Subject: Talking routine cube for young children

Hello,

We sell routine aids for children of three to seven through two toy retailers. They fix our price once a year and charge every return back to us. Please design a table-top cube that leads a child through a morning or bedtime routine. It says a step, shows a picture and the time left, and waits until the child confirms. The child can also go back or forward a step and set the volume, including mute.

It must work without reading and in a half-dark room, so the controls are told apart by feel. Confirming must work wherever the hand lands on that control. The volume setting must be visible even when the cube sleeps. Speech should be clear at 3 m, and the picture at least 55 mm across its diagonal.

Children carry it about: no more than 110 mm in any direction over the controls, and 350 g. One finger on any control must not tip it or push it across the table. We expect two routines of ten steps a day for three years, indoors.

It should run 8 hours on a charge at an average of 1 W, and recharge overnight from a 5 V USB-C charger. Cable plugs have bodies up to 12.35 x 6.5 mm.

Every control must survive a 50 N push. Controls that a child can grip must stay on under a 90 N pull (the EN 71-1 tension test), and any that turn must take 0.45 N m. A drink spilt on top must not reach the electrics. The battery must be replaceable, but only with a tool.

We plan 10,000 a year. The price must stay under €32 ex works, with tooling spread over the first two years. Processes and suppliers are your choice.

Regards

## Design

**What one finger does to a light cube**

I budget 305 g, or 3.0 N. The hardest press is a horizontal one high on the front. With a button 59.4 mm above the table and the feet's outer contact edge 39 mm from the middle, the cube tips at 3.0 x 39 / 59.4 = 2.0 N. A common 3 N switch would need 4.6 N of weight, or 466 g, which is over the limit. So the switches are 1.2 N types and there is no ballast.

The other loads are 50 N pushes, 90 N pulls and a 0.45 N m twist. Duty is 2 x 10 x 365 x 3 = about 22,000 confirmations.

**Three faces, three kinds of control**

A touch screen would save parts, but it can't be found by feel. The confirming control is therefore a 58.4 mm disc on top. Two square keys with sunk arrows sit beside the screen, and a pointer knob shares a side face with the speaker.

The front face sets the body size. A key's flange and the display's pocket side by side run from 36.5 mm left of centre to 38.2 mm right, or 74.7 mm. An 80 mm body with 2 mm walls and half a degree of draft has about 74.8 mm inside at the pocket's top, so nothing is left for fitting. I take 90 mm, which leaves 4 to 6 mm a side.

**One frame inside an unbroken shell**

Two half shells would put a seam through a control face and open a path for spills. Screw bosses that stand out from the side walls of a one-piece shell would be undercuts, because its core leaves by the bottom. So the shell is one ABS moulding, closed by a base within the bottom edge radius, and a separate ABS chassis carries the works. The chassis has a 2 mm deck and two walls, 2.3 mm thick at the deck, one for the screen and keys, one for the speaker and knob.

**A wide disc that must not jam**

A press 28 mm off centre cocks the disc's stem in its guide. With friction of 0.25, a 10 mm guide locks, since 2 x 0.25 x 28 / 10 is above 1. Four switches under the rim would cure that with more parts. I use a greased acetal sleeve 35 mm long instead. With about 34 mm of contact, a rim press needs 1 / (1 - 0.41) = 1.7 times the central force even when dry, and it locks only at a friction of 0.61.

The disc travels 1.5 mm and lands on a standpipe of the shell, so a leaning child doesn't crush the contact. That contact is a silicone dome, which closes after 0.9 mm. A 2 mm cross pin runs in slots of the sleeve. It stops the disc at the top, keeps it from turning and takes the pull. At 90 N the stem's two 1.1 mm walls bear 90 / (2 x 2 x 1.1) = 20 MPa, against about 40 MPa yield for ABS.

**A volume setting that shows when asleep**

An incremental encoder loses its place if it is turned while the board sleeps. A 10 k potentiometer keeps it, and the pointer stands against a sunk scale over 140 degrees. Its drag is estimated at 5 to 20 mN m, so the 33.2 mm knob needs at most 20 / 16.6 = 1.2 N at its edge.

The potentiometer must not take a child's abuse. A push lands the knob's shoulder on the shell after 0.2 mm. Two lugs behind the wall hold it against a pull. If one lug took all 90 N, it would see about 90 x 1.15 / 5.2 = 20 MPa in bending.

The twist ends on a post of the base that stands in a gap of the knob's barrel. At the mute end they touch 11.3 mm below the axis, so the post takes 450 / 11.3 = 40 N. Standing free from the floor, it would see about 40 x 31.5 / 12.3 = 102 MPa and fail. A rib and a buttress of the chassis back it a few millimetres below the contact, which brings it to about 25 MPa.

**Keys that switch from any corner**

Each key rests its flange on low ribs behind the wall and presses one tactile switch. Two legs beside the switch stop it after 1.2 mm. Pressed at an edge, the key rocks on its far flange, and its middle still moves 1.2 x 12.2 / 17.35 = 0.84 mm. The switch makes at 0.5 mm. Both keys come from one mould; the lower is turned half round.

**Where the drink goes**

A seal round the disc would add friction, so water is let in and led away. The disc sits in a closed dish 3.4 mm deep. The standpipe in its middle rises 3.5 mm above the cube's top, so a full dish overflows outside before it reaches the sleeve. A 4.6 mm spout feeds a pipe in the chassis, and a chimney in the base lets the water out underneath.

**Picture, voice and power**

The display is a 2.6-inch LCD, 39.6 x 52.8 mm active. A 32 mm, 2 W speaker sits low behind the grille, with a short duct in front and the whole cube as its rear chamber.

Eight hours at 1 W is 8 Wh. A 2,000 mAh cell gives 7.4 Wh, which is short. A 2,600 mAh one gives 9.6 Wh when new, but 7.7 Wh once it has lost a fifth of its capacity. So I take a protected 3,000 mAh 18650 pack, which gives 11.1 Wh for a little more money. It charges at 0.6 A.

The main board hangs with its sockets downward. Its five wired plugs all differ in series or ways, so each matches only one socket. The display's flat cable and the cell's lead have loops, so each can be connected before the parts close up.

**Tools that 10,000 a year can pay for**

That volume is one cube every 12 minutes of a 2,000-hour year, so most of the plastic parts are moulded. Four slides keep the shell's sides square and form their openings. The price aim decides against a mould for the flat screen lens: it is routed from 1.5 mm polycarbonate sheet and taped in. Cloth, gaskets and tapes are die cut. The TPE feet are shot onto the base, which saves placing 40,000 loose feet a year. All 19 screws are one size.

**Closing it, and opening it again**

The cloth, sleeve, spring, disc and pin go into the shell first. The loaded chassis enters from below, 7 mm behind its place so that the keys clear the wall, then slides forward until a latch clicks. Four screws fix it. The knob goes in pointing straight down and turns 20 degrees onto its scale. The main board, its plugs and the lens follow, then the base with the cell.

A new cell takes four base screws, two strap screws and one plug. The knob must be on its scale when the base goes back, or the post meets the barrel.

**Check against the brief**

*Size, mass and picture.* Met: 93.4 x 98.8 x 97.6 mm over the controls, where 110 mm is allowed, and a 66 mm picture, where 55 mm is asked. Mass is met on the 305 g estimate, against 350 g.

*Use.* Control by feel is met by a round disc, square keys with arrows 0.7 mm deep and a pointer knob, each kind on its own face. A visible volume setting is met by the pointer, which needs no power. No mark needs reading; the spoken steps, pictures and time left depend on software, which isn't in the model. Confirming at any point is met by the guide's geometry; the force, estimated at 4 to 5 N in the middle and so up to 1.7 x 5 = 8.5 N at the rim with a dry sleeve, is to be tested. So are speech at 3 m and 22,000 presses.

*Stability.* Tipping is met as drawn only at the 1.2 N that the switch or the knob needs: the cube tips at 2.0 N on the upper key's middle, 1.65 N on its top edge and 3.0 x 39 / 62.2 = 1.9 N on the knob's top edge. The disc's rim lies within the feet. A harder push on a key or the knob does tip it, and that stays open. Even 350 g would tip at 3.4 x 39 / 59.4 = 2.2 N, so I ask the buyer whether the push that works a key or the knob may be the measure. Sealing the keys against spills may raise it above 1.2 N, so tipping is to be tested with the seals in. Sliding is the weak spot. The feet need a friction of 1.2 / 3.0 = 0.40, so the cube will creep on a slippery table. That target is missed there; the feet need a TPE with more grip, chosen on a slippery table by the push that a sealed key needs, and it may mark varnish.

*Power.* Eight hours is met at 1 W with a new cell's 11.1 Wh; one that has lost a fifth of its capacity still gives 3.0 x 3.7 x 0.8 = 8.9 Wh. The 1 W average is to be tested. Charging is met at 3.0 / 0.6 = 5 hours plus the final taper. The port's relief, 13.6 x 7.8 mm, takes the largest plug.

*Strength.* The sums above keep the disc's stem, the knob's lugs and the stop within what ABS bears; the pull and twist on a whole cube, with the knob's thin barrel behind the lugs, are to be tested. The keys hold mainly by a flange overlap of 0.6 mm a side, so their pull is to be tested too. The 50 N push lands on solid stops at every control; the whole path through shell, chassis and base is to be tested. The knob's sprung grip on its shaft varies with tolerance and also needs a test.

*Spills.* Missed as drawn, and to be tested once the sides are closed. The dish's flat floor keeps a film of water, and the side faces are not sealed. An overflow runs down them, so every opening there needs a seal or a membrane, and the charging port a watertight socket. The seals may stiffen the keys and the knob and muffle the speech.

*Battery.* Met: it is reached only with a screwdriver.

*Price.* Not costed, so the €32 is not shown. Parts, assembly and each cube's share of the tools, which 20,000 cubes carry, have to be added up. The sheet lens, the shared key mould, the single screw size and the moulded-on feet serve it.

*Next.* The model that follows has none of these changes yet. All three hold up its release, and so do the costing and the tests named above.

1. Close the sides, then spill a drink on top and measure the force on keys and knob.
2. Settle what the feet are made of.
3. Get the buyer's answer on the push.

design.py (build123d, millimetres) builds the pieces and their assembly, and ends with product, the parts list, where each made piece names the folder of its shop programs. Its other words: bodies: what moves as one, the first standing still; joins: how the copies of a body hold; joints: a tree, each at 0 in the pose drawn; holds_by: the pair that keeps a setting, or hand, or load; stops: copies that meet at the end of a range; followers: pushed along until they touch; springs: their two ends; cables: drawn only; order: each copy with the way it comes from, and how far; show: about six seconds of the product at work; bends: pressed aside as the other moves; in_place: wound, tied or threaded where it sits; carries: the load of its use; yearly: how many are made in a year; spec: the ratings, loads, sizes and flows of such a product; turn: leaves its place by turning. Part 1 of 2:

FILE: design.py
"""Cube routine companion: a talking checklist and timer for young children."""

from collections import namedtuple
from math import cos, radians, sin, tan

from build123d import *


# Heights count from the underside of the body. The speaker face looks to -Y, the keys and the screen to +X.

# Moulding
DRAFT = 1
FINE_DRAFT = 0.5  # polished cores, ribs and bores
RIB = 1.3
ROOT_R = 0.5  # at the roots of bosses and walls
LEAD_IN = 0.4
PLAY = 0.3  # a side, round the controls
CUT_R = 1  # corners of what is die cut

# Thread-forming screws 2.5 for plastics
SCREW_D, SCREW_L, SCREW_HEAD_D, SCREW_HEAD_H = 2.5, 8, 4.8, 2.07
PILOT_D, CLEAR_D, BOSS_D, PILOT_DEPTH = 2.0, 2.7, 5.4, 7.5

# Shell
SIDE, EDGE_R = 90, 5
HALF = SIDE / 2
WALL, TOP_WALL, INSIDE_R = 2.0, 2.2, 2
SEAM = 2.2  # the base closes the shell within its bottom radius
INNER = HALF - WALL

# Grille
HOLE_D, SMALL_HOLE_D = 3.5, 2.1
GRILLE_X, PITCH_X, PITCH_Z, COLUMNS, ROWS = 2, 6.8, 7, 6, 11
GRILLE_CLEAR_R = 21  # no hole stands nearer to the knob's axis
CLOTH_T, CLOTH_X, CLOTH_W, CLOTH_H, CLOTH_CLEAR_R = 0.5, 19, 40.4, 77, 18.4

# Volume scale
MUTE_ANGLE, SWEEP = 250, 140
TICKS, TICK_STEP, TICK_R, TICK_L, MARK_W, MARK_DEPTH = 5, 22.5, 27.6, 8.6, 1.2, 0.6
CROSS_R, CROSS_L, CROSS_W = 27.7, 10.6, 3.2
HORN_R, HORN_H, HORN_MOUTH, HORN_THROAT = 21.4, 5.3, 10.2, 3
WAVE_CENTRE_R, WAVE_RADII, WAVE_ANGLE = 26, (3.8, 6.3, 8.8), 90

# Knob, from the speaker face outward
KNOB_D, SKIRT_H, GRIP_H, GRIP_W, GRIP_FOOT_W, CREST_R, KNOB_EDGE_R = 33.2, 1.4, 8.8, 6.4, 18.8, 2.2, 1.8
GROOVE_R, GROOVE_L, GROOVE_W, GROOVE_DEPTH = 8.7, 9.8, 3.2, 0.8
KNOB_PLAY, KNOB_WALL, CREST_WALL, HUB_D, HUB_GRIP, HUB_CLEAR, FIN_W = 0.4, 1.4, 2, 9, 0.1, 1.5, 1
FIN_PITCH, FIN_ANGLE, HUB_SLIT = 3.6, 40, 2  # the fins on the flat, those on the round side, and the slit between the jaws
FLAT_ANGLE = 90  # turns the shaft's flat from behind the pointer, so that the scale uses the middle of the track
SEAT_DEPTH, END_PLAY, BARREL_D, BARREL_SHORT, THRUST_GAP = 0.4, 0.2, 28.8, 6.8, 0.5
BAYONET_R, BAYONET_W, BAYONET_H, BAYONET_TURN = 16.2, 5.8, 2.4, 20  # the knob goes in with its pointer straight down
STOP_X, STOP_Y, STOP_Z, STOP_W, STOP_T, STOP_GUIDE_Z = -4.9, -36.3, 35.3, 5, 1.8, 28.5  # the base's post that ends the scale
BUTTRESS_L = 10  # backs that post at the mute end

# Keys
KEY, KEY_R, KEY_PROUD, KEY_EDGE_R, KEY_Y, KEY_PITCH = 22.6, 3, 3.4, 1, -24.3, 27.5
ARROW_W, ARROW_H, ARROW_FOOT, ARROW_DEPTH, ARROW_R = 15, 17, 1.4, 0.7, 0.3
KEY_TRAVEL, KEY_WALL, KEY_TOP = 1.2, 1.5, 2
LANDING_X, LANDING_Z, LANDING_W, LANDING_PITCH = 42.3, (12, 84), 1.5, 23.4
FLANGE_W, FLANGE_H, FLANGE_T, PLUNGER_W, KEY_LEG_PITCH, KEY_LEG_L = 24.4, 25.6, 1.2, 5, 9, 3
HOOK_W, HOOK_T, HOOK_BARB, HOOK_TIP, HOOK_NOTCH_W = 5, 1.05, 1, 1.6, 7.4
HOOK_SLOT_L, HOOK_SLOT_W, HOOK_SLOT_PITCH = 6.9, 2.4, 20.9  # a bent hook passes with its barb

# Lens and display
LENS_W, LENS_H, LENS_R, LENS_Y, LENS_PROUD, LENS_EDGE_R = 44, 72.6, 3, 13.7, 0.6, 1
LENS_T, LENS_PLAY, WINDOW_W, WINDOW_H = 1.5, 0.15, 42, 56
TAPE_W, TAPE_H, TAPE_T, TAPE_PITCH = 41, 5.4, 0.2, 65.4
LCD_W, LCD_H, LCD_T, LCD_DROP, ACTIVE_W, ACTIVE_H = 46, 64, 2.5, 3, 39.6, 52.8  # 2.6-inch 240 x 320 module
FOAM_T, FOAM_SQUEEZED, FOAM_WEB, GASKET_W, GASKET_H = 2, 1.35, 3, 41.2, 54.6  # the gasket's opening

# Disc, its well and its guide
DISC_D, DISC_PROUD, DISC_EDGE_R = 58.4, 7, 1.2
DISC_TRAVEL, DISC_TOP, DISC_WALL, DISC_H, DISC_RIBS, DISC_RIB_H = 1.5, 2, 1.3, 8.2, 8, 4
STEM_D, STEM_BORE, STEM_PLAY, CROSS_PIN_D, CROSS_PIN_L, CROSS_PIN_Z = 9, 6.2, 0.15, 2, 12, 61.2
SLEEVE_D, SLEEVE_Z, SLEEVE_PRESS, GUIDE_D, GUIDE_T, GUIDE_KEY_L = 12.8, (58, 93), 0.08, 21, 1.6, 3
RIM_GAP = 0.7  # under the skirt of the pressed disc, which tilts by 0.3 when its edge is pressed
GATE_POCKET_W, GATE_POCKET_H, GATE_POCKET_DEPTH = 6, 0.8, 0.4  # in the skirt's edge, below the well's rim
WELL_T, STANDPIPE_D, BOSS_CAP, FIT = 2, 15.6, 1.2, 0.1
DRAIN_AT, SPOUT_D, SPOUT_BORE, FUNNEL_D, DRAIN_Z, CHIMNEY_H, CHIMNEY_BORE, CHIMNEY_WALL = (-21, -14.5), 7, 4.6, 9, 22, 23, 8.2, 1.1
SPRING_D, SPRING_WIRE, SPRING_COILS, SPRING_FREE = 18, 0.8, 3, 15
DOME_H, DOME_PAD, DOME_PAD_T, DOME_FOOT_D, DOME_TOP_D, DOME_TOP_T, DOME_WEB = 5, 16, 1, 11.6, 8.4, 2, 0.7
PILL_D, PILL_T, PILL_GAP, PEG_D, PEG_AT, PEG_BARB = 4, 0.5, 0.9, 1.9, 5.9, 0.3

# Chassis
DECK_TOP, DECK_T, DECK_REAR, FRONT_X, BAFFLE_Y, CHASSIS_WALL, CHASSIS_Z = 79.5, 2, -35, 33, -29.5, 2.3, 4.2
DECK_SCREW_R, DECK_SCREW_ANGLE, DECK_HOLE_D = 24, 60, 3
BAFFLE_REAR_TOP, BAFFLE_REAR_FOOT, BRACE_T, BRACE_H = -23, -17, 1.6, 8.5
POST_TIP_D, POST_WALL, TIE_L, TIE_Z = 6.8, 1.4, 5.4, 44  # a rib ties each front post to the wall
REAR_POST_X, REAR_POST_Z, LUG_X, LUG_H, BASE_SCREW_Y = -30, 22, 35.5, 6.4, 24
FRAME_X, FRAME_RIB_PITCH, FRAME_RIB_PAIR, FRAME_PLAY, TAIL_W = 40.1, 33, 3.8, 0.2, 12
FRONT_WINDOW_W, FRONT_WINDOW_H, SOCKET_WINDOW_W, SOCKET_WINDOW_H, KEY_RIB_L = 24, 48, 12, 7, 10
SHIFT_X, RAIL_PIN_D, RAIL_PIN_X = 7, 3, -26  # the chassis goes in this far behind its place, and slides forward on two slots
LATCH_X, LATCH_Y, LATCH_L, LATCH_W, LATCH_SLOT, TOOTH_L, TOOTH_H, TAB_H = -12, 24, 19.5, 5, 1.2, 3, 0.9, 6

# Speaker and its cup
SPEAKER_D, SPEAKER_X, SPEAKER_Z, SPEAKER_RIM, SPEAKER_H, MAGNET_D, MAGNET_H = 32, 12.5, 22, 2.2, 10.5, 17, 4.5
TAG_R, TAG_PITCH, TAG_H = 12, 4, 7
CUP_WALL, CUP_LEDGE, EAR_R, EAR_ANGLE, EAR_T, EAR_D = 1.6, 1.6, 21, 45, 2, 6.4
CUP_PEG_R, CUP_PEG_ANGLES, CUP_PEG_D, CUP_PEG_H = 19, (63, 207), 1.8, 1.6
DUCT_H, DUCT_CLEAR_R = 12.9, 18.6

# Potentiometer: 9 mm, shaft 6 with a flat at 4.5, bush M7 x 0.75
POT_Y, POT_W, POT_BELOW, POT_ABOVE, POT_H = -27.4, 9.5, 4.85, 6.5, 10
SHAFT_D, SHAFT_FLAT, SHAFT_L, FLAT_L, BUSH_D, BUSH_L, BUSH_PITCH = 6, 4.5, 15, 7, 7, 5, 0.75
POT_LUG_AT, POT_LUG_W, POT_LUG_T, POT_LUG_H = 5.6, 2, 0.9, 1.6
POT_PIN_AT, POT_PIN_PITCH, POT_PIN_HOLE, POT_TAB_PITCH, POT_TAB_HOLE = 7.5, 2.5, 1.0, 9.6, 1.8
NUT_AF, NUT_T, WASHER_D, WASHER_T = 10, 2, 12, 0.4

# Tactile switch C&K KSC4 with a soft rubber stem
SWITCH_W, SWITCH_BODY_H, SWITCH_H, SWITCH_STEM_D, SWITCH_LEGS, SWITCH_TRAVEL = 6.2, 2.9, 5.2, 2.9, (4, 5.8), 1.3

# JST sockets and plugs: PH at 2.0 pitch for signals, XH at 2.5 for the cell and the speaker
Series = namedtuple("Series", "pitch ends width offset height mated hole")
PH = Series(2, 3.9, 4.5, -0.55, 6, 8, 0.75)
XH = Series(2.5, 4.9, 5.75, -0.5, 7, 9.8, 0.95)
SOCKET_WALL, SOCKET_FLOOR, CONTACT_D, LEG_L, SIDE_ENTRY_GAP = 0.5, 1.4, 0.6, 3.2, 0.25

# Leads
WIRE_D, WIRE_BEND_R, WIRE_TAIL = 1.0, 3.6, 1.4
WIRE_TURN, WIRE_REACH = 4.5, 16  # a quarter bend, and the straight run out of the key board's socket
CELL_LEAD_X, CELL_LEAD_Y, CELL_LEAD_TOP, CELL_LEAD_LOW = -36, -17, 27.5, 7.5
FLAT_CABLE_W, FLAT_CABLE_T, FLAT_END_L, FLAT_END_IN, FLAT_GRIP = 8, 0.3, 7, 3.5, 0.03
FLAT_FOLD_R, FLAT_TAIL_DEPTH, FLAT_LOOP_X, FLAT_LOOP_Z = 1.4, 1, 28.5, (25, 36)

# Boards
PCB_T, PCB_R = 1.6, 2
MAIN_Z, MAIN_X, MAIN_Y, MAIN_NOTCH = 40, (-42.3, 28), (-8, 37.5), (-25.5, 18.5)
MAIN_SCREWS = ((-29, 10.5), (23.5, -2.5), (23.5, 32.5))
MAIN_SOCKET_Y = -4.5
# x, series and ways; no two are alike
MAIN_SOCKETS = {"keys": (14, PH, 4), "speaker": (4, XH, 2), "top": (-4, PH, 2), "knob": (-12, PH, 3), "cell": (-26.5, XH, 3)}
FLAT_SOCKET_X, FLAT_SOCKET_W, FLAT_SOCKET_T, FLAT_SOCKET_H = 21, 10.8, 4.3, 6.05
KEY_BOARD_X, KEY_BOARD_W, KEY_BOARD_H, KEY_SCREW_PITCH, KEY_SOCKET_AT = 36.5, 22.4, 67.4, 60.6, (4.5, 6.8)
SPACER_D, SPACER_HOLE_D, SPACER_AT = 2.7, 2.8, 6
KNOB_BOARD_W, KNOB_BOARD_BELOW, KNOB_BOARD_ABOVE, KNOB_SOCKET_AT = 18, 5.5, 18.5, (4, 13.5)
TOP_BOARD_Z, TOP_BOARD_W, TOP_BOARD_Y, TOP_SCREW_PITCH, TOP_SCREW_Y, TOP_SOCKET_Y = 52.5, 24, (-9, 16.5), 16, 12.5, 11.5

# USB Type-C receptacle, its port and the reset pinhole
USB_W, USB_H, USB_L, USB_MOUTH_X, USB_MOUTH_W, USB_MOUTH_H = 8.94, 3.2, 6.8, -43.5, 8.34, 2.56
USB_TONGUE_W, USB_TONGUE_T, USB_DEPTH = 6.69, 0.7, 6.2
PORT_W, PORT_H, RELIEF_W, RELIEF_H, RELIEF_R, RELIEF_DEPTH = 9.7, 4, 13.6, 7.8, 1, 1.2  # takes the largest overmould, 12.35 x 6.5
RESET_Y, RESET_DROP, RESET_D = 11, 0.7, 1.6

# Base, feet and cell
LIP_H, LIP_T, LIP_PLAY, SCREW_FLOOR, COUNTERBORE_D, SCREW_WELL_D = 3.3, 1.4, 0.2, 1.8, 5.4, 9
FOOT_D, FOOT_T, FOOT_R, FOOT_SUNK, FOOT_PITCH, FOOT_NECK_D, FOOT_HEAD_D, FOOT_HEAD_H = 9, 1.4, 0.5, 0.8, 70, 5.5, 10, 1.4
LABEL_W, LABEL_H, LABEL_T, LABEL_SUNK = 32, 26, 0.1, 0.2
CELL_D, CELL_L, CELL_X, CELL_Y, CELL_Z, CELL_PLAY, POCKET_L = 19, 69, -5.8, 6, 12.8, 0.3, 70  # protected 18650 pack
CRADLE_PITCH, CRADLE_RIBS, CRADLE_W, END_T, CHEEK_L = 24, 3, 23, 1.6, 8
PROP_X, PROP_L, PROP_Z = -9.5, 7, 8
STRAP_X, STRAP_Z, STRAP_W, STRAP_T, STRAP_FOOT_T, STRAP_SCREW_PITCH, STRAP_DRAFT = -8, 10, 13, 2, 2.4, 33, 4
STRAP_LENGTH, PAD_W, PAD_L = 41, 10, 14

# Sizes that follow
LIFT = FOOT_T - FOOT_SUNK
DISC_Z = SIDE + DISC_PROUD
WELL_D = DISC_D + 2 * PLAY
WELL_FLOOR = DISC_Z - DISC_H - DISC_TRAVEL - RIM_GAP
WELL_Z = WELL_FLOOR - WELL_T
STANDPIPE_Z = DISC_Z - DISC_TOP - DISC_TRAVEL
SPRING_L = DISC_Z - DISC_TOP - WELL_FLOOR
STEM_L = DISC_Z - TOP_BOARD_Z - DOME_H
DECK_Z = DECK_TOP - DECK_T
DECK_SIDE = LENS_Y + LCD_W / 2 + FRAME_PLAY + RIB
KEY_FACE = HALF + KEY_PROUD - LANDING_X
KEY_STOP = KEY_BOARD_X + PCB_T + KEY_TRAVEL - LANDING_X
KEY_CATCH = KEY_BOARD_X - FIT - LANDING_X
SHOULDER_Z = END_PLAY - SEAT_DEPTH
BARREL_L = HALF + BAFFLE_Y - THRUST_GAP
HUB_DEPTH = HALF + POT_Y - SHAFT_L + FLAT_L - HUB_CLEAR
CUP_DEPTH = FOAM_SQUEEZED + SPEAKER_RIM + CUP_WALL
USB_Z = MAIN_Z - USB_H / 2
STRAP_ROOM = CELL_Z + CELL_D / 2 + FOAM_SQUEEZED - STRAP_Z
STRAP_CHANNEL = CELL_D + 2 * (PLAY + STRAP_ROOM * tan(radians(STRAP_DRAFT)))
UPRIGHT = (Align.CENTER, Align.CENTER, Align.MIN)
HANGING = (Align.CENTER, Align.CENTER, Align.MAX)


def lean(height, angle=FINE_DRAFT):
    return height * tan(radians(angle))


def polar(radius, angle):
    return radius * cos(radians(angle)), radius * sin(radians(angle))


def under(z):
    """The plane at height z for what hangs from it."""
    return Plane((0, 0, z), z_dir=(0, 0, -1), x_dir=(1, 0, 0))


def flipped(points):
    """Places of the plan as they lie on a plane that looks down."""
    return [(x, -y) for x, y in points]


SPEAKER_FACE = Plane((0, -HALF, HALF), x_dir=(1, 0, 0), z_dir=(0, -1, 0))
FRONT_FACE = Plane((HALF, 0, HALF), x_dir=(0, 1, 0), z_dir=(1, 0, 0))
REAR_FACE = Plane((-HALF, 0, 0), x_dir=(0, -1, 0), z_dir=(-1, 0, 0))
BAFFLE_FACE = SPEAKER_FACE.offset(-HALF - BAFFLE_Y)
CHASSIS_FACE = FRONT_FACE.offset(FRONT_X - HALF)

# The inner faces lean with their cores, and so does what lies against them.
BEHIND_GRILLE = Location((0, lean(HALF - SEAM) - INNER, HALF), (90 - FINE_DRAFT, 0, 0))
BEHIND_LENS = Location((INNER - lean(HALF - SEAM), LENS_Y, HALF), (0, -FINE_DRAFT, 0)) * Plane.YZ.location
SPEAKER_SEAT = Location((SPEAKER_X, BAFFLE_Y + CHASSIS_WALL - lean(DECK_Z - SPEAKER_Z), SPEAKER_Z), (90 - FINE_DRAFT, 0, 0))

KEY_PLACES = [(KEY_Y, KEY_PITCH / 2), (KEY_Y, -KEY_PITCH / 2)]
DECK_SCREWS = [polar(DECK_SCREW_R, DECK_SCREW_ANGLE + 90 * k) for k in range(4)]
TOP_SCREWS = [(TOP_SCREW_PITCH / 2, TOP_SCREW_Y), (-TOP_SCREW_PITCH / 2, TOP_SCREW_Y)]
KEY_SCREWS = [(0, KEY_SCREW_PITCH / 2), (0, -KEY_SCREW_PITCH / 2)]
KEY_SPACERS = [(SPACER_AT, z) for _, z in KEY_SCREWS]
HOOK_SLOTS = [(0, z + side * HOOK_SLOT_PITCH / 2) for _, z in KEY_PLACES for side in (1, -1)]
CUP_SCREWS = [polar(EAR_R, EAR_ANGLE), polar(EAR_R, EAR_ANGLE + 180)]
CUP_PEGS = [polar(CUP_PEG_R, angle) for angle in CUP_PEG_ANGLES]
REAR_SCREWS = [(REAR_POST_X, BASE_SCREW_Y), (REAR_POST_X, -BASE_SCREW_Y)]
FRONT_SCREWS = [(LUG_X, BASE_SCREW_Y), (LUG_X, -BASE_SCREW_Y)]
STRAP_SCREWS = [(0, STRAP_SCREW_PITCH / 2), (0, -STRAP_SCREW_PITCH / 2)]
DOME_PEGS = [(PEG_AT, PEG_AT), (-PEG_AT, -PEG_AT)]
SPEAKER_TAGS = [(-TAG_PITCH / 2, -TAG_R), (TAG_PITCH / 2, -TAG_R)]
SPEAKER_AT = (SPEAKER_X, SPEAKER_Z - HALF)
FEET = [(x * FOOT_PITCH / 2, y * FOOT_PITCH / 2) for x in (-1, 1) for y in (-1, 1)]
# The chassis' hollow posts: places, and the height of their tips
POSTS = ((REAR_SCREWS, REAR_POST_Z), (MAIN_SCREWS, MAIN_Z + PCB_T), (TOP_SCREWS, TOP_BOARD_Z))
# A socket that lies on its side, with its mouth toward -Y
SIDE_ENTRY = Location((0, -SIDE_ENTRY_GAP, PH.width / 2 - PH.offset), (90, 0, 0))


def grille(columns, rows):
    """Hole centres on the speaker face; one column and one row fewer gives the small holes between."""
    first = GRILLE_X + (COLUMNS - columns) * PITCH_X / 2
    places = [(first + i * PITCH_X, (j - (rows - 1) / 2) * PITCH_Z) for i in range(columns) for j in range(rows)]
    return [p for p in places if Vector(p).length > GRILLE_CLEAR_R]


def sector(radius, width, angle):
    """A piece of a ring, centred on +X."""
    with BuildSketch() as ring:
        Circle(radius + width)
        Circle(radius, mode=Mode.SUBTRACT)
        Polygon((0, 0), *[polar(2 * (radius + width), angle * k / 4) for k in (-2, -1, 0, 1, 2)], align=None, mode=Mode.INTERSECT)
    return ring.sketch


def peg(diameter, height, draft=FINE_DRAFT):
    """A drafted round post with a lead-in at its tip."""
    with BuildPart() as post:
        Cone(diameter / 2, diameter / 2 - lean(height, draft), height, align=UPRIGHT)
        chamfer(post.edges().sort_by(Axis.Z)[-1], LEAD_IN)
    return post.part


def pilot(depth=PILOT_DEPTH):
    """The hole that a screw forms its thread in, from a mouth at z = 0 downward; it has its size at half depth."""
    with BuildPart() as hole:
        Cone(PILOT_D / 2 - lean(depth / 2, DRAFT), PILOT_D / 2 + lean(depth / 2, DRAFT), depth, align=HANGING)
        Cone(PILOT_D / 2 - FIT, PILOT_D / 2 + PLAY, LEAD_IN, align=HANGING)
    return hole.part


def rings(edges, z):
    """The round edges at height z."""
    return edges.filter_by(GeomType.CIRCLE).filter_by_position(Axis.Z, z - FIT, z + FIT)


def scale_marks():
    """Ticks between a cross for mute and a loudspeaker for loud."""
    with BuildSketch() as marks:
        with PolarLocations(TICK_R, TICKS, MUTE_ANGLE - SWEEP / 2 - TICK_STEP * (TICKS - 1) / 2, TICK_STEP * TICKS):
            SlotOverall(TICK_L, MARK_W)
        with PolarLocations(CROSS_R, 1, MUTE_ANGLE):
            for angle in (45, -45):
                SlotOverall(CROSS_L, CROSS_W, rotation=angle)
        with PolarLocations(HORN_R, 1, MUTE_ANGLE - SWEEP):
            Polygon((0, -HORN_THROAT / 2), (HORN_H, -HORN_MOUTH / 2), (HORN_H, HORN_MOUTH / 2), (0, HORN_THROAT / 2), align=None)
        for radius in WAVE_RADII:
            with BuildLine(mode=Mode.PRIVATE) as wave:
                CenterArc(polar(WAVE_CENTRE_R, MUTE_ANGLE - SWEEP), radius, MUTE_ANGLE - SWEEP - WAVE_ANGLE / 2, WAVE_ANGLE)
            SlotArc(wave.edge(), MARK_W)
    return marks.sketch


def cube():
    with BuildPart() as body:
        Box(SIDE, SIDE, SIDE, align=UPRIGHT)
        fillet(body.edges(), EDGE_R)
    return body.part


def shell_room():
    # The inside of the shell's walls, with the cloth's recess and three low ribs as the keys' landing
    with BuildPart() as room:
        with BuildSketch(Plane.XY.offset(SEAM)):
            RectangleRounded(2 * INNER, 2 * INNER, EDGE_R - WALL)
        extrude(amount=SIDE - TOP_WALL - SEAM, taper=FINE_DRAFT)
        fillet(room.edges().group_by(Axis.Z)[-1], INSIDE_R)
        with BuildSketch(Plane(BEHIND_GRILLE).offset(-CLOTH_T)):
            with Locations((CLOTH_X, CLOTH_H / 2 + PLAY - HALF)):
                Trapezoid(CLOTH_W + 2 * (PLAY + lean(SIDE)), SIDE, 90 - FINE_DRAFT)
        extrude(amount=2 * CLOTH_T)
        with BuildSketch(FRONT_FACE.offset(LANDING_X - HALF)):
            with Locations([(KEY_Y + y, sum(LANDING_Z) / 2 - HALF) for y in (-LANDING_PITCH / 2, SPACER_AT, LANDING_PITCH / 2)]):
                Rectangle(LANDING_W, LANDING_Z[1] - LANDING_Z[0])
        extrude(amount=WALL, mode=Mode.SUBTRACT)
        split(bisect_by=Plane.XY.offset(SEAM))
    return room.part


def bayonet(play=0):
    """The knob's two lugs in plan, at +X and -X."""
    with BuildSketch() as outline:
        Rectangle(KNOB_D + 2 * play, BAYONET_W + 2 * play)
        Circle(BAYONET_R + play, mode=Mode.INTERSECT)
    return outline.sketch


def make_shell():
    with BuildPart() as shell:
        add(cube())
        split(bisect_by=Plane.XY.offset(SEAM))
        add(shell_room(), mode=Mode.SUBTRACT)
        # The disc's well is a closed dish, and the standpipe in its middle rises above the rim
        with BuildSketch(under(SIDE - TOP_WALL / 2)):
            Circle(WELL_D / 2 + WALL)
        extrude(amount=SIDE - TOP_WALL / 2 - WELL_Z, taper=DRAFT)
        fillet(rings(shell.edges(), SIDE - TOP_WALL).sort_by(SortBy.RADIUS)[-1], ROOT_R)
        with BuildSketch(under(SIDE)):
            Circle(WELL_D / 2)
        extrude(amount=SIDE - WELL_FLOOR, taper=DRAFT, mode=Mode.SUBTRACT)
        with BuildSketch(Plane.XY.offset(WELL_FLOOR)):
            Circle(STANDPIPE_D / 2)
        extrude(amount=STANDPIPE_Z - WELL_FLOOR, taper=FINE_DRAFT)
        with BuildSketch(Plane.XY.offset(WELL_Z)):
            Circle((SLEEVE_D - SLEEVE_PRESS) / 2)
        extrude(amount=STANDPIPE_Z - WELL_Z, taper=FINE_DRAFT, mode=Mode.SUBTRACT)
        with Locations((0, 0, WELL_Z)):
            Cone(SLEEVE_D / 2 + LEAD_IN, SLEEVE_D / 2 - LEAD_IN, 2 * LEAD_IN, align=UPRIGHT, mode=Mode.SUBTRACT)
        # Blind bosses for the chassis, and the well's spout
        for plane, height in ((under(WELL_Z), WELL_Z - DECK_TOP), (Plane.XY.offset(WELL_FLOOR), DECK_TOP + PILOT_DEPTH + BOSS_CAP - WELL_FLOOR)):
            with BuildSketch(plane):
                with Locations(DECK_SCREWS if plane.z_dir.Z > 0 else flipped(DECK_SCREWS)):
                    Circle(BOSS_D / 2)
            extrude(amount=height, taper=DRAFT)
        with Locations(under(DECK_TOP)):
            with Locations(flipped(DECK_SCREWS)):
                add(pilot(), mode=Mode.SUBTRACT)
        with BuildSketch(under(WELL_Z)):
            with Locations(flipped([DRAIN_AT])):
                Circle(SPOUT_D / 2)
        extrude(amount=WELL_Z - DECK_TOP - PLAY, taper=DRAFT)
        with BuildSketch(under(WELL_FLOOR)):
            with Locations(flipped([DRAIN_AT])):
                Circle(SPOUT_BORE / 2)
        extrude(amount=WELL_FLOOR - DECK_TOP, taper=DRAFT, mode=Mode.SUBTRACT)
        # A pin and a catch for the chassis, and two keys for the guide
        with Locations(under(WELL_Z) * Pos(RAIL_PIN_X, 0)):
            add(peg(RAIL_PIN_D, WELL_Z - DECK_Z))
        with BuildSketch(under(WELL_Z)):
            with Locations((LATCH_X - FIT / 2, -LATCH_Y)):
                Rectangle(BRACE_T, LATCH_W, align=(Align.MAX, Align.CENTER))
        extrude(amount=WELL_Z - DECK_TOP - 2 * FIT, taper=FINE_DRAFT)
        with BuildSketch(under(WELL_Z)):
            with PolarLocations(GUIDE_D / 2 - GUIDE_KEY_L / 3, 2, 90):
                Rectangle(GUIDE_KEY_L, RIB)
        extrude(amount=2 * GUIDE_T, taper=3 * DRAFT)
        # Speaker face
        with BuildSketch(SPEAKER_FACE):
            Circle(BARREL_D / 2 + KNOB_PLAY)
            add(bayonet(PLAY), rotation=MUTE_ANGLE + BAYONET_TURN)
            with Locations(grille(COLUMNS, ROWS)):
                Circle(HOLE_D / 2)
            with Locations(grille(COLUMNS - 1, ROWS - 1)):
                Circle(SMALL_HOLE_D / 2)
        extrude(amount=-2 * WALL, mode=Mode.SUBTRACT)
        with BuildSketch(SPEAKER_FACE):
            Circle(KNOB_D / 2 + KNOB_PLAY)
        extrude(amount=-SEAT_DEPTH, mode=Mode.SUBTRACT)
        with BuildSketch(SPEAKER_FACE):
            add(scale_marks())
        extrude(amount=-MARK_DEPTH, mode=Mode.SUBTRACT)
        # Front: key openings, window and lens seat
        with BuildSketch(FRONT_FACE):
            with Locations(KEY_PLACES):
                RectangleRounded(KEY + 2 * PLAY, KEY + 2 * PLAY, KEY_R + PLAY)
            with Locations((LENS_Y, 0)):
                RectangleRounded(WINDOW_W, WINDOW_H, 1)
        extrude(amount=-2 * WALL, mode=Mode.SUBTRACT)
        with BuildSketch(FRONT_FACE):
            with Locations((LENS_Y, 0)):
                RectangleRounded(LENS_W + 2 * LENS_PLAY, LENS_H + 2 * LENS_PLAY, LENS_R + LENS_PLAY)
        extrude(amount=LENS_PROUD - LENS_T - TAPE_T, mode=Mode.SUBTRACT)
        # Rear: USB Type-C port with a relief for the plug's body, and the reset pinhole
        with BuildSketch(REAR_FACE):
            with Locations((0, USB_Z)):
                SlotOverall(PORT_W, PORT_H)
            with Locations((-RESET_Y, MAIN_Z - RESET_DROP)):
                Circle(RESET_D / 2)
        extrude(amount=-2 * WALL, mode=Mode.SUBTRACT)
        with BuildSketch(REAR_FACE):
            with Locations((0, USB_Z)):
                RectangleRounded(RELIEF_W, RELIEF_H, RELIEF_R)
        extrude(amount=-RELIEF_DEPTH, taper=DRAFT, mode=Mode.SUBTRACT)
    return shell.part


def disc_body():
    """The disc's outside, with its face at z = 0."""
    with BuildPart() as body:
        with BuildSketch(Plane.XY.offset(-DISC_H)):
            Circle(DISC_D / 2)
        extrude(amount=DISC_H, taper=DRAFT)
        fillet(body.edges().sort_by(Axis.Z)[-1], DISC_EDGE_R)
    return body.part


def gate_pocket():
    """Runs outward from the pocket's floor, which lies in the skirt toward +Y."""
    with BuildPart() as pocket:
        with BuildSketch(Plane.XZ.offset(GATE_POCKET_DEPTH - DISC_D / 2)):
            with Locations((0, -DISC_H)):
                Trapezoid(GATE_POCKET_W, GATE_POCKET_H, 60, align=(Align.CENTER, Align.MIN))
        extrude(amount=-DISC_D)
    return pocket.part


def make_disc():
    rim = DISC_D / 2
    with BuildPart() as disc:
        add(disc_body())
        with BuildSketch(Plane.XY.offset(-DISC_H)):
            Circle(rim - DISC_WALL)
        extrude(amount=DISC_H - DISC_TOP, taper=DRAFT, mode=Mode.SUBTRACT)
        # Hollow stem with a hole for the cross pin, and ribs whose inner ends seat the spring
        with Locations(under(-DISC_TOP)):
            add(peg(STEM_D, STEM_L - DISC_TOP))
        fillet(rings(disc.edges(), -DISC_TOP), ROOT_R)
        with BuildSketch(Plane.XY.offset(-STEM_L)):
            Circle(STEM_BORE / 2)
        extrude(amount=STEM_L - DISC_TOP, taper=FINE_DRAFT, mode=Mode.SUBTRACT)
        with Locations((0, 0, CROSS_PIN_Z - DISC_Z)):
            Cylinder((CROSS_PIN_D - FIT) / 2, CROSS_PIN_L, rotation=(0, 90, 0), mode=Mode.SUBTRACT)
        with BuildSketch(under(-DISC_TOP)):
            with PolarLocations(SPRING_D / 2 + 2 * PLAY, DISC_RIBS):
                Rectangle(rim - SPRING_D / 2 - PLAY - DISC_WALL, RIB - FIT, align=(Align.MIN, Align.CENTER))
        extrude(amount=DISC_RIB_H, taper=DRAFT)
        # A pocket keeps the gate's vestige off the wall of the well
        add(gate_pocket(), mode=Mode.SUBTRACT)
    return disc.part


def grip(inset, top):
    """The knob's face across its grip: flat skirt, hollow flanks and a rounded crest."""
    flank_r = (GRIP_FOOT_W - GRIP_W) / 2
    with BuildSketch(Plane.YZ) as section:
        with BuildLine():
            foot = Line((KNOB_D, SKIRT_H - inset), (GRIP_FOOT_W / 2, SKIRT_H - inset))
            flank = JernArc(foot @ 1, foot % 1, flank_r + inset, -72)
            side = PolarLine(flank @ 1, top - (flank @ 1).Y, direction=flank % 1, length_mode=LengthMode.VERTICAL)
            Polyline(side @ 1, (0, top), (0, -BARREL_L), (KNOB_D, -BARREL_L), foot @ 0)
        make_face()
        mirror(about=Plane.YZ)
        fillet(section.vertices().group_by(Axis.Y)[-1], CREST_R - inset)
    return section.sketch


def knob_bore():
    # The inside of the knob's barrel
    with BuildPart() as bore:
        with BuildSketch(Plane.XY.offset(-BARREL_L)):
            Circle(BARREL_D / 2 - lean(BARREL_L, DRAFT) - KNOB_WALL + FIT)
        extrude(amount=BARREL_L + GRIP_H, taper=DRAFT)
    return bore.part


def stop_way():
    """Where the base's post stands in the knob's plan as the knob turns through its scale."""
    middle = Vector(STOP_X, STOP_Z - HALF - STOP_W / 2)
    with BuildSketch() as way:
        add(sector(HUB_D, KNOB_D, SWEEP), rotation=SWEEP / 2)
        with PolarLocations(0, 2, -MUTE_ANGLE, 2 * SWEEP):
            with Locations(middle):
                Rectangle(STOP_W + FIT, 2 * STOP_W)
    return way.sketch


def make_knob():
    """The pointer looks along +X."""
    with BuildPart() as knob:
        with BuildSketch(Plane.XY.offset(-BARREL_L)):
            Circle(KNOB_D / 2 + lean(BARREL_L, DRAFT))
        extrude(amount=BARREL_L + GRIP_H + 1, taper=DRAFT)
        extrude(grip(0, GRIP_H), KNOB_D, both=True, mode=Mode.INTERSECT)
        skirt = knob.faces().filter_by(GeomType.CONE)
        fillet([e for e in skirt.edges() if e.bounding_box().min.Z > 0], KNOB_EDGE_R)
        with BuildSketch(Plane.XY.offset(GRIP_H - GROOVE_DEPTH)):
            with Locations((GROOVE_R, 0)):
                SlotOverall(GROOVE_L, GROOVE_W)
        extrude(amount=2 * GROOVE_DEPTH, mode=Mode.SUBTRACT)
        # A push lands the shoulder on the shell's seat, and then the barrel on the baffle; the hub never reaches the shaft's step
        split(bisect_by=Plane.XY.offset(SHOULDER_Z))
        with BuildSketch(under(SHOULDER_Z)):
            Circle(BARREL_D / 2)
        extrude(amount=BARREL_L + SHOULDER_Z, taper=DRAFT)
        # Two rigid lugs turn behind the wall. The cloth's recess ends within the notches, so each lug has a face of its own without a step
        wall = WALL + lean(HALF + BAYONET_R - SEAM)
        for side, depth in ((1, wall), (-1, wall - CLOTH_T)):
            with BuildSketch(under(-depth - END_PLAY)):
                add(bayonet())
                split(bisect_by=Plane.YZ, keep=Keep.TOP if side > 0 else Keep.BOTTOM)
            extrude(amount=BAYONET_H, taper=10)
        # The barrel is cut short where the post runs
        with BuildSketch(Plane.XY.offset(-BARREL_SHORT)):
            add(stop_way())
        extrude(amount=-BARREL_L, mode=Mode.SUBTRACT)
        # Cored out round the hub
        with BuildPart(mode=Mode.SUBTRACT):
            add(knob_bore())
            with BuildSketch(under(GRIP_H)):
                Circle(HUB_D / 2 + lean(GRIP_H + HUB_DEPTH, DRAFT))
            extrude(amount=GRIP_H + HUB_DEPTH, taper=DRAFT, mode=Mode.SUBTRACT)
            # Bore for a 6 mm flatted shaft; two fins grip it near the edges of its flat and two on its round side, and all have a lead-in
            with BuildSketch(Plane.XY.offset(-HUB_DEPTH)):
                add(shaft_section(-2 * PLAY), rotation=FLAT_ANGLE)
            extrude(amount=HUB_DEPTH + GRIP_H, taper=DRAFT)
            with BuildSketch(Plane.XY.offset(-HUB_DEPTH)):
                with Locations(Rot(0, 0, FLAT_ANGLE)):
                    with Locations([(SHAFT_D / 2 - SHAFT_FLAT, side * FIN_PITCH / 2) for side in (1, -1)]):
                        Rectangle(FIN_W, FIN_W)
                    with PolarLocations(SHAFT_D / 2, 2, -FIN_ANGLE, 2 * FIN_ANGLE, endpoint=True):
                        Rectangle(FIN_W, FIN_W)
            extrude(amount=HUB_DEPTH + GRIP_H, mode=Mode.SUBTRACT)
            for less, depth, taper in ((HUB_GRIP, HUB_DEPTH + GRIP_H, FINE_DRAFT), (-2 * LEAD_IN, 2 * LEAD_IN, 35)):
                with BuildSketch(Plane.XY.offset(-HUB_DEPTH)):
                    add(shaft_section(less), rotation=FLAT_ANGLE)
                extrude(amount=depth, taper=taper)
            # A slit parallel to the flat parts the hub into two sprung jaws, so that the knob goes on with a light push
            with BuildSketch(Plane.XY.offset(-HUB_DEPTH)):
                Rectangle(HUB_SLIT, 2 * HUB_D, rotation=FLAT_ANGLE)
            extrude(amount=HUB_DEPTH + GRIP_H, taper=FINE_DRAFT)
            extrude(grip(KNOB_WALL, GRIP_H - CREST_WALL), KNOB_D, both=True, mode=Mode.INTERSECT)
    return knob.part


def shaft_section(less=0):
    """A 6 mm shaft with its flat toward -X."""
    with BuildSketch() as section:
        Circle((SHAFT_D - less) / 2)
        with Locations((SHAFT_D / 2 - SHAFT_FLAT + less / 2, 0)):
            Rectangle(SHAFT_D, 2 * SHAFT_D, align=(Align.MAX, Align.CENTER), mode=Mode.SUBTRACT)
    return section.sketch


def make_key():
    """The flange's front lies at z = 0, and the arrow points along +Y."""
    roof = KEY_FACE - KEY_TOP
    with BuildPart() as key:
        with BuildSketch():
            RectangleRounded(KEY, KEY, KEY_R)
        extrude(amount=KEY_FACE, taper=DRAFT)
        fillet(key.edges().group_by(Axis.Z)[-1], KEY_EDGE_R)
        with BuildSketch(Plane.XY.offset(KEY_FACE)) as arrow:
            with Locations((0, ARROW_R)):
                x, y = ARROW_W / 2, ARROW_H / 2
                Polygon((-x, -y), (x, -y), (x, ARROW_FOOT - y), (0, y), (-x, ARROW_FOOT - y), align=None)
            fillet(arrow.vertices(), ARROW_R)
        extrude(amount=-ARROW_DEPTH, taper=10, mode=Mode.SUBTRACT)
        # Flange and hollow
        with BuildSketch(under(0)):
            RectangleRounded(FLANGE_W, FLANGE_H, KEY_R)
            Rectangle(HOOK_NOTCH_W, FLANGE_H, mode=Mode.SUBTRACT)
        extrude(amount=FLANGE_T)
        with BuildSketch(Plane.XY.offset(-FLANGE_T)):
            RectangleRounded(KEY - 2 * KEY_WALL, KEY - 2 * KEY_WALL, KEY_R - KEY_WALL)
        extrude(amount=FLANGE_T + roof, taper=DRAFT, mode=Mode.SUBTRACT)
        fillet(key.edges().filter_by_position(Axis.Z, roof - FIT, roof + FIT), ROOT_R)
        # Plunger, and a leg close on each side of the switch: a key that rocks on its flange has moved over 0.8 in its middle when one lands
        with BuildSketch(under(roof)):
            Rectangle(KEY_LEG_PITCH, RIB)
            Rectangle(RIB, PLUNGER_W)
        extrude(amount=roof - (KEY_BOARD_X + PCB_T + SWITCH_H - LANDING_X), taper=DRAFT)
        with BuildSketch(under(roof)):
            with GridLocations(KEY_LEG_PITCH, 1, 2, 1):
                Rectangle(RIB, KEY_LEG_L)
        extrude(amount=roof - KEY_STOP, taper=FINE_DRAFT)
        # Two hooks keep the key on its board until the chassis is in the shell; in use they hang free
        with BuildPart():
            with BuildSketch(Plane.YZ):
                edge, tip = KEY / 2, KEY_CATCH - HOOK_TIP
                Polygon((edge, 0), (edge - HOOK_T, 0), (edge - HOOK_T + lean(-tip, DRAFT), tip), (edge, tip), (edge + HOOK_BARB, KEY_CATCH - PLAY),
                        (edge + HOOK_BARB, KEY_CATCH), (edge + lean(-KEY_CATCH), KEY_CATCH), align=None)
                mirror(about=Plane.YZ)
            extrude(amount=HOOK_W / 2, both=True)
    return key.part


def make_lens():
    with BuildPart() as lens:
        with BuildSketch():
            RectangleRounded(LENS_W, LENS_H, LENS_R)
        extrude(amount=LENS_T)
        fillet(lens.edges().group_by(Axis.Z)[-1], LENS_EDGE_R)
    return lens.part


def make_cloth():
    with BuildPart() as cloth:
        with BuildSketch() as outline:
            with Locations((CLOTH_X, 0)):
                Rectangle(CLOTH_W, CLOTH_H)
            Circle(CLOTH_CLEAR_R, mode=Mode.SUBTRACT)
            fillet(outline.vertices(), CUT_R)
        extrude(amount=CLOTH_T)
    return cloth.part


def cube_foot():
    """What the base completes of the cube."""
    with BuildPart() as foot:
        add(cube())
        split(bisect_by=Plane.XY.offset(SEAM), keep=Keep.BOTTOM)
    return foot.part


def make_base():
    # Closes the shell and cradles the cell
    floor, lip = Plane.XY.offset(SEAM), INNER - LIP_PLAY
    with BuildPart() as base:
        add(cube_foot())
        with BuildPart():
            with BuildSketch(floor):
                RectangleRounded(2 * lip, 2 * lip, EDGE_R - WALL - LIP_PLAY)
            rim = extrude(amount=LIP_H, taper=2 * DRAFT)
            chamfer(rim.edges().group_by(Axis.Z)[-1], LEAD_IN)
            with BuildSketch(under(SEAM + LIP_H)):
                RectangleRounded(2 * (lip - LIP_T), 2 * (lip - LIP_T), EDGE_R - WALL - LIP_T)
            extrude(amount=LIP_H, taper=DRAFT, mode=Mode.SUBTRACT)
        # Cradle: three saddles, two end walls with cheeks, and the strap's bosses
        with BuildPart():
            with BuildSketch(floor):
                with Locations((CELL_X, CELL_Y)):
                    with GridLocations(CRADLE_PITCH, 1, CRADLE_RIBS, 1):
                        Rectangle(END_T, CRADLE_W)
            extrude(amount=CELL_Z - SEAM - CELL_D / 5, taper=DRAFT)
            with Locations((CELL_X, CELL_Y, CELL_Z)):
                Cylinder(CELL_D / 2, CELL_L, rotation=(0, 90, 0), mode=Mode.SUBTRACT)
        with BuildSketch(floor):
            with Locations((CELL_X, CELL_Y)):
                Rectangle(POCKET_L + 2 * END_T, CRADLE_W)
                Rectangle(POCKET_L, CELL_D + 2 * CELL_PLAY, mode=Mode.SUBTRACT)
                Rectangle(POCKET_L + 2 * (END_T - CHEEK_L), CRADLE_W, mode=Mode.SUBTRACT)
        extrude(amount=CELL_Z - SEAM, taper=FINE_DRAFT)
        # A rib behind the baffle's foot takes a push on the knob
        with BuildSketch(floor):
            with Locations((PROP_X, BAFFLE_Y + CHASSIS_WALL - lean(DECK_Z) + PLAY)):
                Rectangle(END_T, PROP_L, align=(Align.CENTER, Align.MIN))
        extrude(amount=PROP_Z - SEAM, taper=DRAFT)
        chamfer(base.edges(Select.LAST).group_by(Axis.Z)[-1].sort_by(Axis.Y)[0], 2 * LEAD_IN)
        # The knob's stop: with the base on, the knob's lugs can't reach their notches
        with BuildSketch(floor):
            with Locations((STOP_X, STOP_Y)):
                Rectangle(STOP_W + 2 * lean(STOP_Z - SEAM), STOP_T + 2 * lean(STOP_Z - SEAM))
        extrude(amount=STOP_Z - SEAM, taper=FINE_DRAFT)
        chamfer(base.edges(Select.LAST).group_by(Axis.Z)[-1], LEAD_IN)
        # A chimney takes the end of the chassis' drain and lets it out underneath
        with BuildSketch(floor):
            with Locations(DRAIN_AT):
                Circle(CHIMNEY_BORE / 2 + CHIMNEY_WALL + lean(CHIMNEY_H))
        extrude(amount=CHIMNEY_H, taper=FINE_DRAFT)
        fillet(rings(base.edges(Select.LAST), SEAM), ROOT_R)
        with BuildSketch(under(SEAM + CHIMNEY_H)):
            with Locations(flipped([DRAIN_AT])):
                Circle(CHIMNEY_BORE / 2)
        extrude(amount=CHIMNEY_H, taper=FINE_DRAFT, mode=Mode.SUBTRACT)
        with Locations((*DRAIN_AT, SEAM)):
            Hole(SPOUT_BORE / 2, SEAM)
        with BuildSketch(floor):
            with Locations((STRAP_X, CELL_Y)):
                with Locations(STRAP_SCREWS):
                    Circle(BOSS_D / 2)
        extrude(amount=STRAP_Z - SEAM, taper=DRAFT)
        fillet(rings(base.edges(Select.LAST), SEAM), ROOT_R)
        with Locations((STRAP_X, CELL_Y, STRAP_Z)):
            with Locations(STRAP_SCREWS):
                add(pilot(STRAP_Z - SEAM), mode=Mode.SUBTRACT)
        # Screw wells, low at the front and tall at the rear
        for places, top in ((FRONT_SCREWS, CHASSIS_Z), (REAR_SCREWS, REAR_POST_Z)):
            with BuildSketch(floor):
                with Locations(places):
                    Circle(SCREW_WELL_D / 2)
            extrude(amount=top - SEAM, taper=FINE_DRAFT)
            fillet(rings(base.edges(Select.LAST), SEAM), ROOT_R)
            with BuildSketch():
                with Locations(places):
                    Circle(COUNTERBORE_D / 2 + lean(top))
            extrude(amount=top - SCREW_FLOOR, taper=FINE_DRAFT, mode=Mode.SUBTRACT)
            with Locations([(x, y, top) for x, y in places]):
                Hole(CLEAR_D / 2, 2 * SCREW_FLOOR)
        with Locations(under(0)):
            with Locations(FEET):
                CounterBoreHole(FOOT_NECK_D / 2, FOOT_D / 2, FOOT_SUNK, SEAM)
        with BuildSketch():
            RectangleRounded(LABEL_W + 2 * PLAY, LABEL_H + 2 * PLAY, CUT_R + PLAY)
        extrude(amount=LABEL_SUNK, mode=Mode.SUBTRACT)
    return base.part


def chassis_room():
    """What lies under the deck and inside the two walls."""
    with BuildPart() as room:
        slope = lean(DECK_Z)
        with BuildSketch():
            with Locations((FRONT_X - CHASSIS_WALL + slope, BAFFLE_Y + CHASSIS_WALL - slope)):
                Rectangle(2 * SIDE, 2 * SIDE, align=(Align.MAX, Align.MIN))
        extrude(amount=DECK_Z, taper=FINE_DRAFT)
        fillet(room.edges().filter_by_position(Axis.Z, CHASSIS_Z, DECK_Z), 2 * ROOT_R)
        # The potentiometer's seat is square to its axis
        with Locations((0, POT_Y, HALF - POT_BELOW - PLAY)):
            Box(POT_W + 2, 1, 2 * (POT_BELOW + POT_ABOVE), align=(Align.CENTER, Align.MAX, Align.MIN), mode=Mode.SUBTRACT)
    return room.part


def duct(grow, taper):
    """The speaker's way to the grille, which gives way to the knob; grow = 0 is its inside."""
    radius, clear = SPEAKER_D / 2 - FOAM_WEB + grow, DUCT_CLEAR_R + CUP_WALL - grow
    start, length = -CHASSIS_WALL * (grow == 0), DUCT_H + CHASSIS_WALL * (grow == 0)
    with BuildPart() as way:
        with Locations(BAFFLE_FACE.offset(start)):
            with Locations(SPEAKER_AT):
                Cone(radius, radius - lean(length, taper), length, align=UPRIGHT)
            Cone(clear, clear + lean(length, taper), length, align=UPRIGHT, mode=Mode.SUBTRACT)
    return way.part

def make_chassis():
    # A deck on two walls, with hollow posts
    frame_w, frame_h = LCD_W + 2 * FRAME_PLAY, LCD_H + 2 * FRAME_PLAY
    with BuildPart() as chassis:
        with Locations((DECK_REAR, BAFFLE_Y, CHASSIS_Z)):
            Box(FRONT_X - DECK_REAR, DECK_SIDE - BAFFLE_Y, DECK_TOP - CHASSIS_Z, align=Align.MIN)
        fillet(chassis.edges().filter_by(Axis.Z).group_by(Axis.X)[0], 3)
        add(chassis_room(), mode=Mode.SUBTRACT)
        with BuildSketch(Plane.XZ):
            Polygon((-SIDE, CHASSIS_Z), (BAFFLE_REAR_FOOT, CHASSIS_Z), (BAFFLE_REAR_TOP, DECK_Z), (-SIDE, DECK_Z), align=None)
        extrude(amount=HALF, mode=Mode.SUBTRACT)
        # Posts for the base and the boards, cored from the deck
        for places, tip in POSTS:
            with BuildSketch(under(DECK_Z)):
                with Locations(flipped(places)):
                    Circle(POST_TIP_D / 2 + lean(DECK_Z - tip, DRAFT))
            extrude(amount=DECK_Z - tip, taper=DRAFT)
            fillet(rings(chassis.edges(Select.LAST), DECK_Z), ROOT_R)
            with BuildSketch(under(DECK_TOP)):
                with Locations(flipped(places)):
                    Circle(POST_TIP_D / 2 + lean(DECK_TOP - tip, DRAFT) - POST_WALL)
            extrude(amount=DECK_TOP - tip - PILOT_DEPTH, taper=DRAFT, mode=Mode.SUBTRACT)
            with Locations(under(tip)):
                with Locations(flipped(places)):
                    add(pilot(), mode=Mode.SUBTRACT)
        with BuildSketch(under(DECK_Z)):
            with Locations([(FRONT_X - CHASSIS_WALL / 2, -y) for x, y in MAIN_SCREWS if x > 0]):
                Rectangle(TIE_L, RIB + 2 * lean(DECK_Z - TIE_Z), align=(Align.MAX, Align.CENTER))
        extrude(amount=DECK_Z - TIE_Z, taper=FINE_DRAFT)
        # The drain: a funnel under the well's spout, and a pipe that passes the boards and the cell
        bore = SPOUT_BORE / 2 + lean(DECK_TOP - DRAIN_Z, DRAFT)
        with Locations(under(DECK_Z) * Pos(*flipped([DRAIN_AT])[0])):
            add(peg(2 * (bore + POST_WALL), DECK_Z - DRAIN_Z, DRAFT))
        fillet(rings(chassis.edges(Select.LAST), DECK_Z), ROOT_R)
        with Locations((*DRAIN_AT, DECK_TOP)):
            Cone(SPOUT_BORE / 2, bore, DECK_TOP - DRAIN_Z, align=HANGING, mode=Mode.SUBTRACT)
            Cone(FUNNEL_D / 2 - DECK_T, FUNNEL_D / 2, DECK_T, align=HANGING, mode=Mode.SUBTRACT)
        # Deck: screw holes, slots that run on the guide's sleeve and the shell's pin, and the latch's tongue
        with BuildSketch(Plane.XY.offset(DECK_Z)):
            with Locations(DECK_SCREWS):
                Circle(DECK_HOLE_D / 2)
            for x, diameter in ((0, SLEEVE_D), (RAIL_PIN_X, RAIL_PIN_D)):
                with Locations((x + SHIFT_X / 2, 0)):
                    SlotCenterToCenter(SHIFT_X + PLAY, diameter + FIT)
            with Locations((LATCH_X + LATCH_L, LATCH_Y)):
                Rectangle(LATCH_L + LATCH_SLOT, LATCH_W + 2 * LATCH_SLOT, align=(Align.MAX, Align.CENTER))
                Rectangle(LATCH_L, LATCH_W, align=(Align.MAX, Align.CENTER), mode=Mode.SUBTRACT)
        extrude(amount=DECK_T, mode=Mode.SUBTRACT)
        # The tooth clicks behind the shell's catch and holds the chassis against the gasket until it is screwed; the tab frees it
        with BuildSketch(Plane.XZ.offset(-LATCH_Y)):
            with Locations((LATCH_X, DECK_TOP)):
                Polygon((0, 0), (TOOTH_L, 0), (TOOTH_H, TOOTH_H), (0, TOOTH_H), align=None)
        extrude(amount=LATCH_W / 2, both=True)
        with BuildSketch(under(DECK_Z)):
            with Locations((LATCH_X, -LATCH_Y)):
                Rectangle(BRACE_T, LATCH_W, align=(Align.MIN, Align.CENTER))
        extrude(amount=TAB_H, taper=DRAFT)
        # Front wall: the display's pocket with two pairs of ribs for its tapes, the key board's bosses and two lugs for the base
        with BuildPart():
            with BuildSketch(CHASSIS_FACE):
                with Locations((LENS_Y, -LCD_DROP)):
                    Rectangle(frame_w + 2 * RIB, frame_h + 2 * RIB)
            extrude(amount=FRAME_X - FRONT_X, taper=FINE_DRAFT)
            with Locations(CHASSIS_FACE.offset(FRAME_X - FRONT_X) * Pos(LENS_Y, -LCD_DROP) * Rot(180, 0, 0)):
                add(drafted_box(frame_w + 2 * lean(FRAME_X - FRONT_X), frame_h + 2 * lean(FRAME_X - FRONT_X), FRAME_X - FRONT_X), mode=Mode.SUBTRACT)
            with Locations(CHASSIS_FACE.offset(FRAME_X - FRONT_X) * Pos(LENS_Y, -LCD_DROP - LCD_H / 2) * Rot(180, 0, 0)):
                add(drafted_box(TAIL_W, 4 * RIB, FRAME_X - FRONT_X - WALL), mode=Mode.SUBTRACT)
        with BuildPart():
            with BuildSketch(CHASSIS_FACE):
                with Locations((LENS_Y, -LCD_DROP)):
                    with GridLocations(FRAME_RIB_PITCH, 1, 2, 1):
                        with GridLocations(FRAME_RIB_PAIR, 1, 2, 1):
                            Rectangle(RIB, frame_h + RIB)
            extrude(amount=FRAME_X - FRONT_X, taper=FINE_DRAFT)
            split(bisect_by=Plane(BEHIND_LENS).offset(-FOAM_SQUEEZED - LCD_T - TAPE_T), keep=Keep.BOTTOM)
        with BuildSketch(CHASSIS_FACE):
            with Locations((KEY_Y, 0)):
                with Locations(KEY_SCREWS):
                    Circle(BOSS_D / 2)
            with Locations(KEY_PLACES):
                Rectangle(KEY_RIB_L, RIB)
        extrude(amount=KEY_BOARD_X - FRONT_X, taper=DRAFT)
        # Two spacers locate the key board and butt on the keys' landing, so that a switch can't stand too near its key
        with Locations(CHASSIS_FACE * Pos(KEY_Y, 0)):
            with Locations(KEY_SPACERS):
                add(peg(SPACER_D, LANDING_X - FRONT_X))
        with BuildSketch(CHASSIS_FACE):
            with Locations([(y, CHASSIS_Z - HALF) for _, y in FRONT_SCREWS]):
                Rectangle(BOSS_D, 2 * LUG_H)
        extrude(amount=LUG_X + BOSS_D / 2 - FRONT_X, taper=DRAFT)
        split(bisect_by=Plane.XY.offset(CHASSIS_Z))
        with Locations(under(CHASSIS_Z)):
            with Locations(FRONT_SCREWS):
                add(pilot(LUG_H), mode=Mode.SUBTRACT)
        with BuildSketch(CHASSIS_FACE):
            with Locations((LENS_Y, -LCD_DROP)):
                RectangleRounded(FRONT_WINDOW_W, FRONT_WINDOW_H, 3)
            with Locations((KEY_Y + KEY_SOCKET_AT[0], KEY_SOCKET_AT[1] - PH.offset)):
                RectangleRounded(SOCKET_WINDOW_W, SOCKET_WINDOW_H, 1)
        extrude(amount=-CHASSIS_WALL, mode=Mode.SUBTRACT)
        with Locations(CHASSIS_FACE.offset(KEY_BOARD_X - FRONT_X)):
            with Locations([(KEY_Y, z) for _, z in KEY_SCREWS]):
                add(pilot(), mode=Mode.SUBTRACT)
        # Baffle: a flange on its free edge, a rib and a buttress on the duct that back the knob's stop close under the barrel, and the cup's bosses
        with BuildSketch(BAFFLE_FACE):
            with Locations((0, -HALF)):
                Polygon((BAFFLE_REAR_FOOT, CHASSIS_Z), (BAFFLE_REAR_FOOT + BRACE_T, CHASSIS_Z), (BAFFLE_REAR_TOP + BRACE_T, DECK_Z), (BAFFLE_REAR_TOP, DECK_Z), align=None)
                with Locations((STOP_X - STOP_W / 2 - FIT, STOP_GUIDE_Z)):
                    Rectangle(STOP_X - STOP_W / 2 - BAFFLE_REAR_FOOT + RIB / 2, RIB, align=(Align.MAX, Align.CENTER))
                face, top = STOP_X + STOP_W / 2 + PLAY, STOP_GUIDE_Z + RIB / 2
                Polygon((face, top), (face, top - RIB), (face + RIB / 2, SPEAKER_Z), (face + BUTTRESS_L, SPEAKER_Z), (face + RIB, top), align=None)
        extrude(amount=BRACE_H, taper=FINE_DRAFT)
        add(duct(CUP_WALL, FINE_DRAFT))
        add(duct(0, -FINE_DRAFT), mode=Mode.SUBTRACT)
        with BuildSketch(BAFFLE_FACE):
            with Locations(SPEAKER_AT):
                with Locations(CUP_SCREWS):
                    Circle(BOSS_D / 2 - FIT)
        extrude(amount=PILOT_DEPTH - CHASSIS_WALL, taper=DRAFT)
        with Locations(BAFFLE_FACE.offset(PILOT_DEPTH - CHASSIS_WALL)):
            with Locations(SPEAKER_AT):
                with Locations(CUP_SCREWS):
                    add(pilot(), mode=Mode.SUBTRACT)
        with BuildSketch(BAFFLE_FACE):
            Circle(BUSH_D / 2 + FIT)
            with Locations((0, POT_LUG_AT)):
                Rectangle(POT_LUG_W + 2 * FIT, POT_LUG_T + 2 * FIT)
            with Locations(SPEAKER_AT):
                with Locations(CUP_PEGS):
                    Circle(CUP_PEG_D / 2 + FIT)
        extrude(amount=-CHASSIS_WALL, mode=Mode.SUBTRACT)
    return chassis.part


def drafted_box(width, length, height, angle=FINE_DRAFT):
    with BuildPart() as box:
        with BuildSketch():
            Rectangle(width, length)
        extrude(amount=height, taper=angle)
    return box.part


def sleeve_bore():
    """The guide's bore, which tapers with the disc's stem."""
    with BuildPart() as bore:
        with BuildSketch(under(SLEEVE_Z[1] - WELL_Z)):
            Circle(STEM_D / 2 + STEM_PLAY)
        extrude(amount=SLEEVE_Z[1] - SLEEVE_Z[0], taper=FINE_DRAFT)
    return bore.part


def make_guide():
    # A greased sleeve 35 long, so that a press on the disc's rim can't cock the stem; its flange's top lies at z = 0
    foot, top = SLEEVE_Z[0] - WELL_Z, SLEEVE_Z[1] - WELL_Z
    with BuildPart() as guide:
        with BuildSketch(under(0)):
            Circle(GUIDE_D / 2)
            with PolarLocations(GUIDE_D / 2, 2, 90):
                Rectangle(2 * GUIDE_KEY_L, RIB + FIT, mode=Mode.SUBTRACT)
        extrude(amount=GUIDE_T)
        add(peg(SLEEVE_D, top))
        with Locations(under(0)):
            add(peg(SLEEVE_D, -foot))
        fillet(rings(guide.edges(), -GUIDE_T).sort_by(SortBy.RADIUS)[0], ROOT_R)
        add(sleeve_bore(), mode=Mode.SUBTRACT)
        chamfer(rings(guide.edges(), top).sort_by(SortBy.RADIUS)[0], LEAD_IN)
        # The cross pin runs in two slots: it keeps the disc from turning, and their ends are its upper stop
        with BuildSketch(Plane.XY.offset(foot)):
            Rectangle(2 * SLEEVE_D, CROSS_PIN_D + PLAY)
        extrude(amount=CROSS_PIN_Z + CROSS_PIN_D / 2 - SLEEVE_Z[0], taper=FINE_DRAFT, mode=Mode.SUBTRACT)
    return guide.part


def make_spring():
    # As fitted
    with BuildPart() as spring:
        with BuildSketch():
            Circle(SPRING_D / 2)
            Circle(SPRING_D / 2 - SPRING_WIRE, mode=Mode.SUBTRACT)
        extrude(amount=SPRING_L)
    return spring.part


def make_dome():
    # A key on a thin cone that folds under the disc's stem
    foot, top, neck = DOME_FOOT_D / 2, DOME_TOP_D / 2, DOME_H - DOME_TOP_T
    with BuildPart() as dome:
        with BuildSketch():
            RectangleRounded(DOME_PAD, DOME_PAD, 1)
            Circle(foot, mode=Mode.SUBTRACT)
        extrude(amount=DOME_PAD_T)
        with BuildSketch(Plane.XZ):
            Polygon((0, PILL_GAP + PILL_T), (PILL_D / 2 + PLAY, PILL_GAP + PILL_T), (PILL_D / 2 + 2 * PLAY, neck), (top - DOME_WEB, neck), (foot - DOME_WEB, DOME_PAD_T),
                    (foot - DOME_WEB, 0), (foot, 0), (foot, DOME_PAD_T), (top, neck), (top - FIT, DOME_H), (0, DOME_H), align=None)
        revolve(axis=Axis.Z)
        with Locations(DOME_PEGS):
            Cylinder(PEG_D / 2, PCB_T, align=HANGING)
            with Locations((0, 0, -PCB_T)):
                Cone(PEG_D / 2 - PEG_BARB, PEG_D / 2 + PEG_BARB, PCB_T, align=HANGING)
        # Air leaves the cone by a groove
        Box(DOME_PAD, 1.5, PLAY, align=UPRIGHT, mode=Mode.SUBTRACT)
    return dome.part


def make_pill():
    # Conductive rubber
    with BuildPart() as pill:
        Cylinder(PILL_D / 2, PILL_T, align=UPRIGHT)
    return pill.part
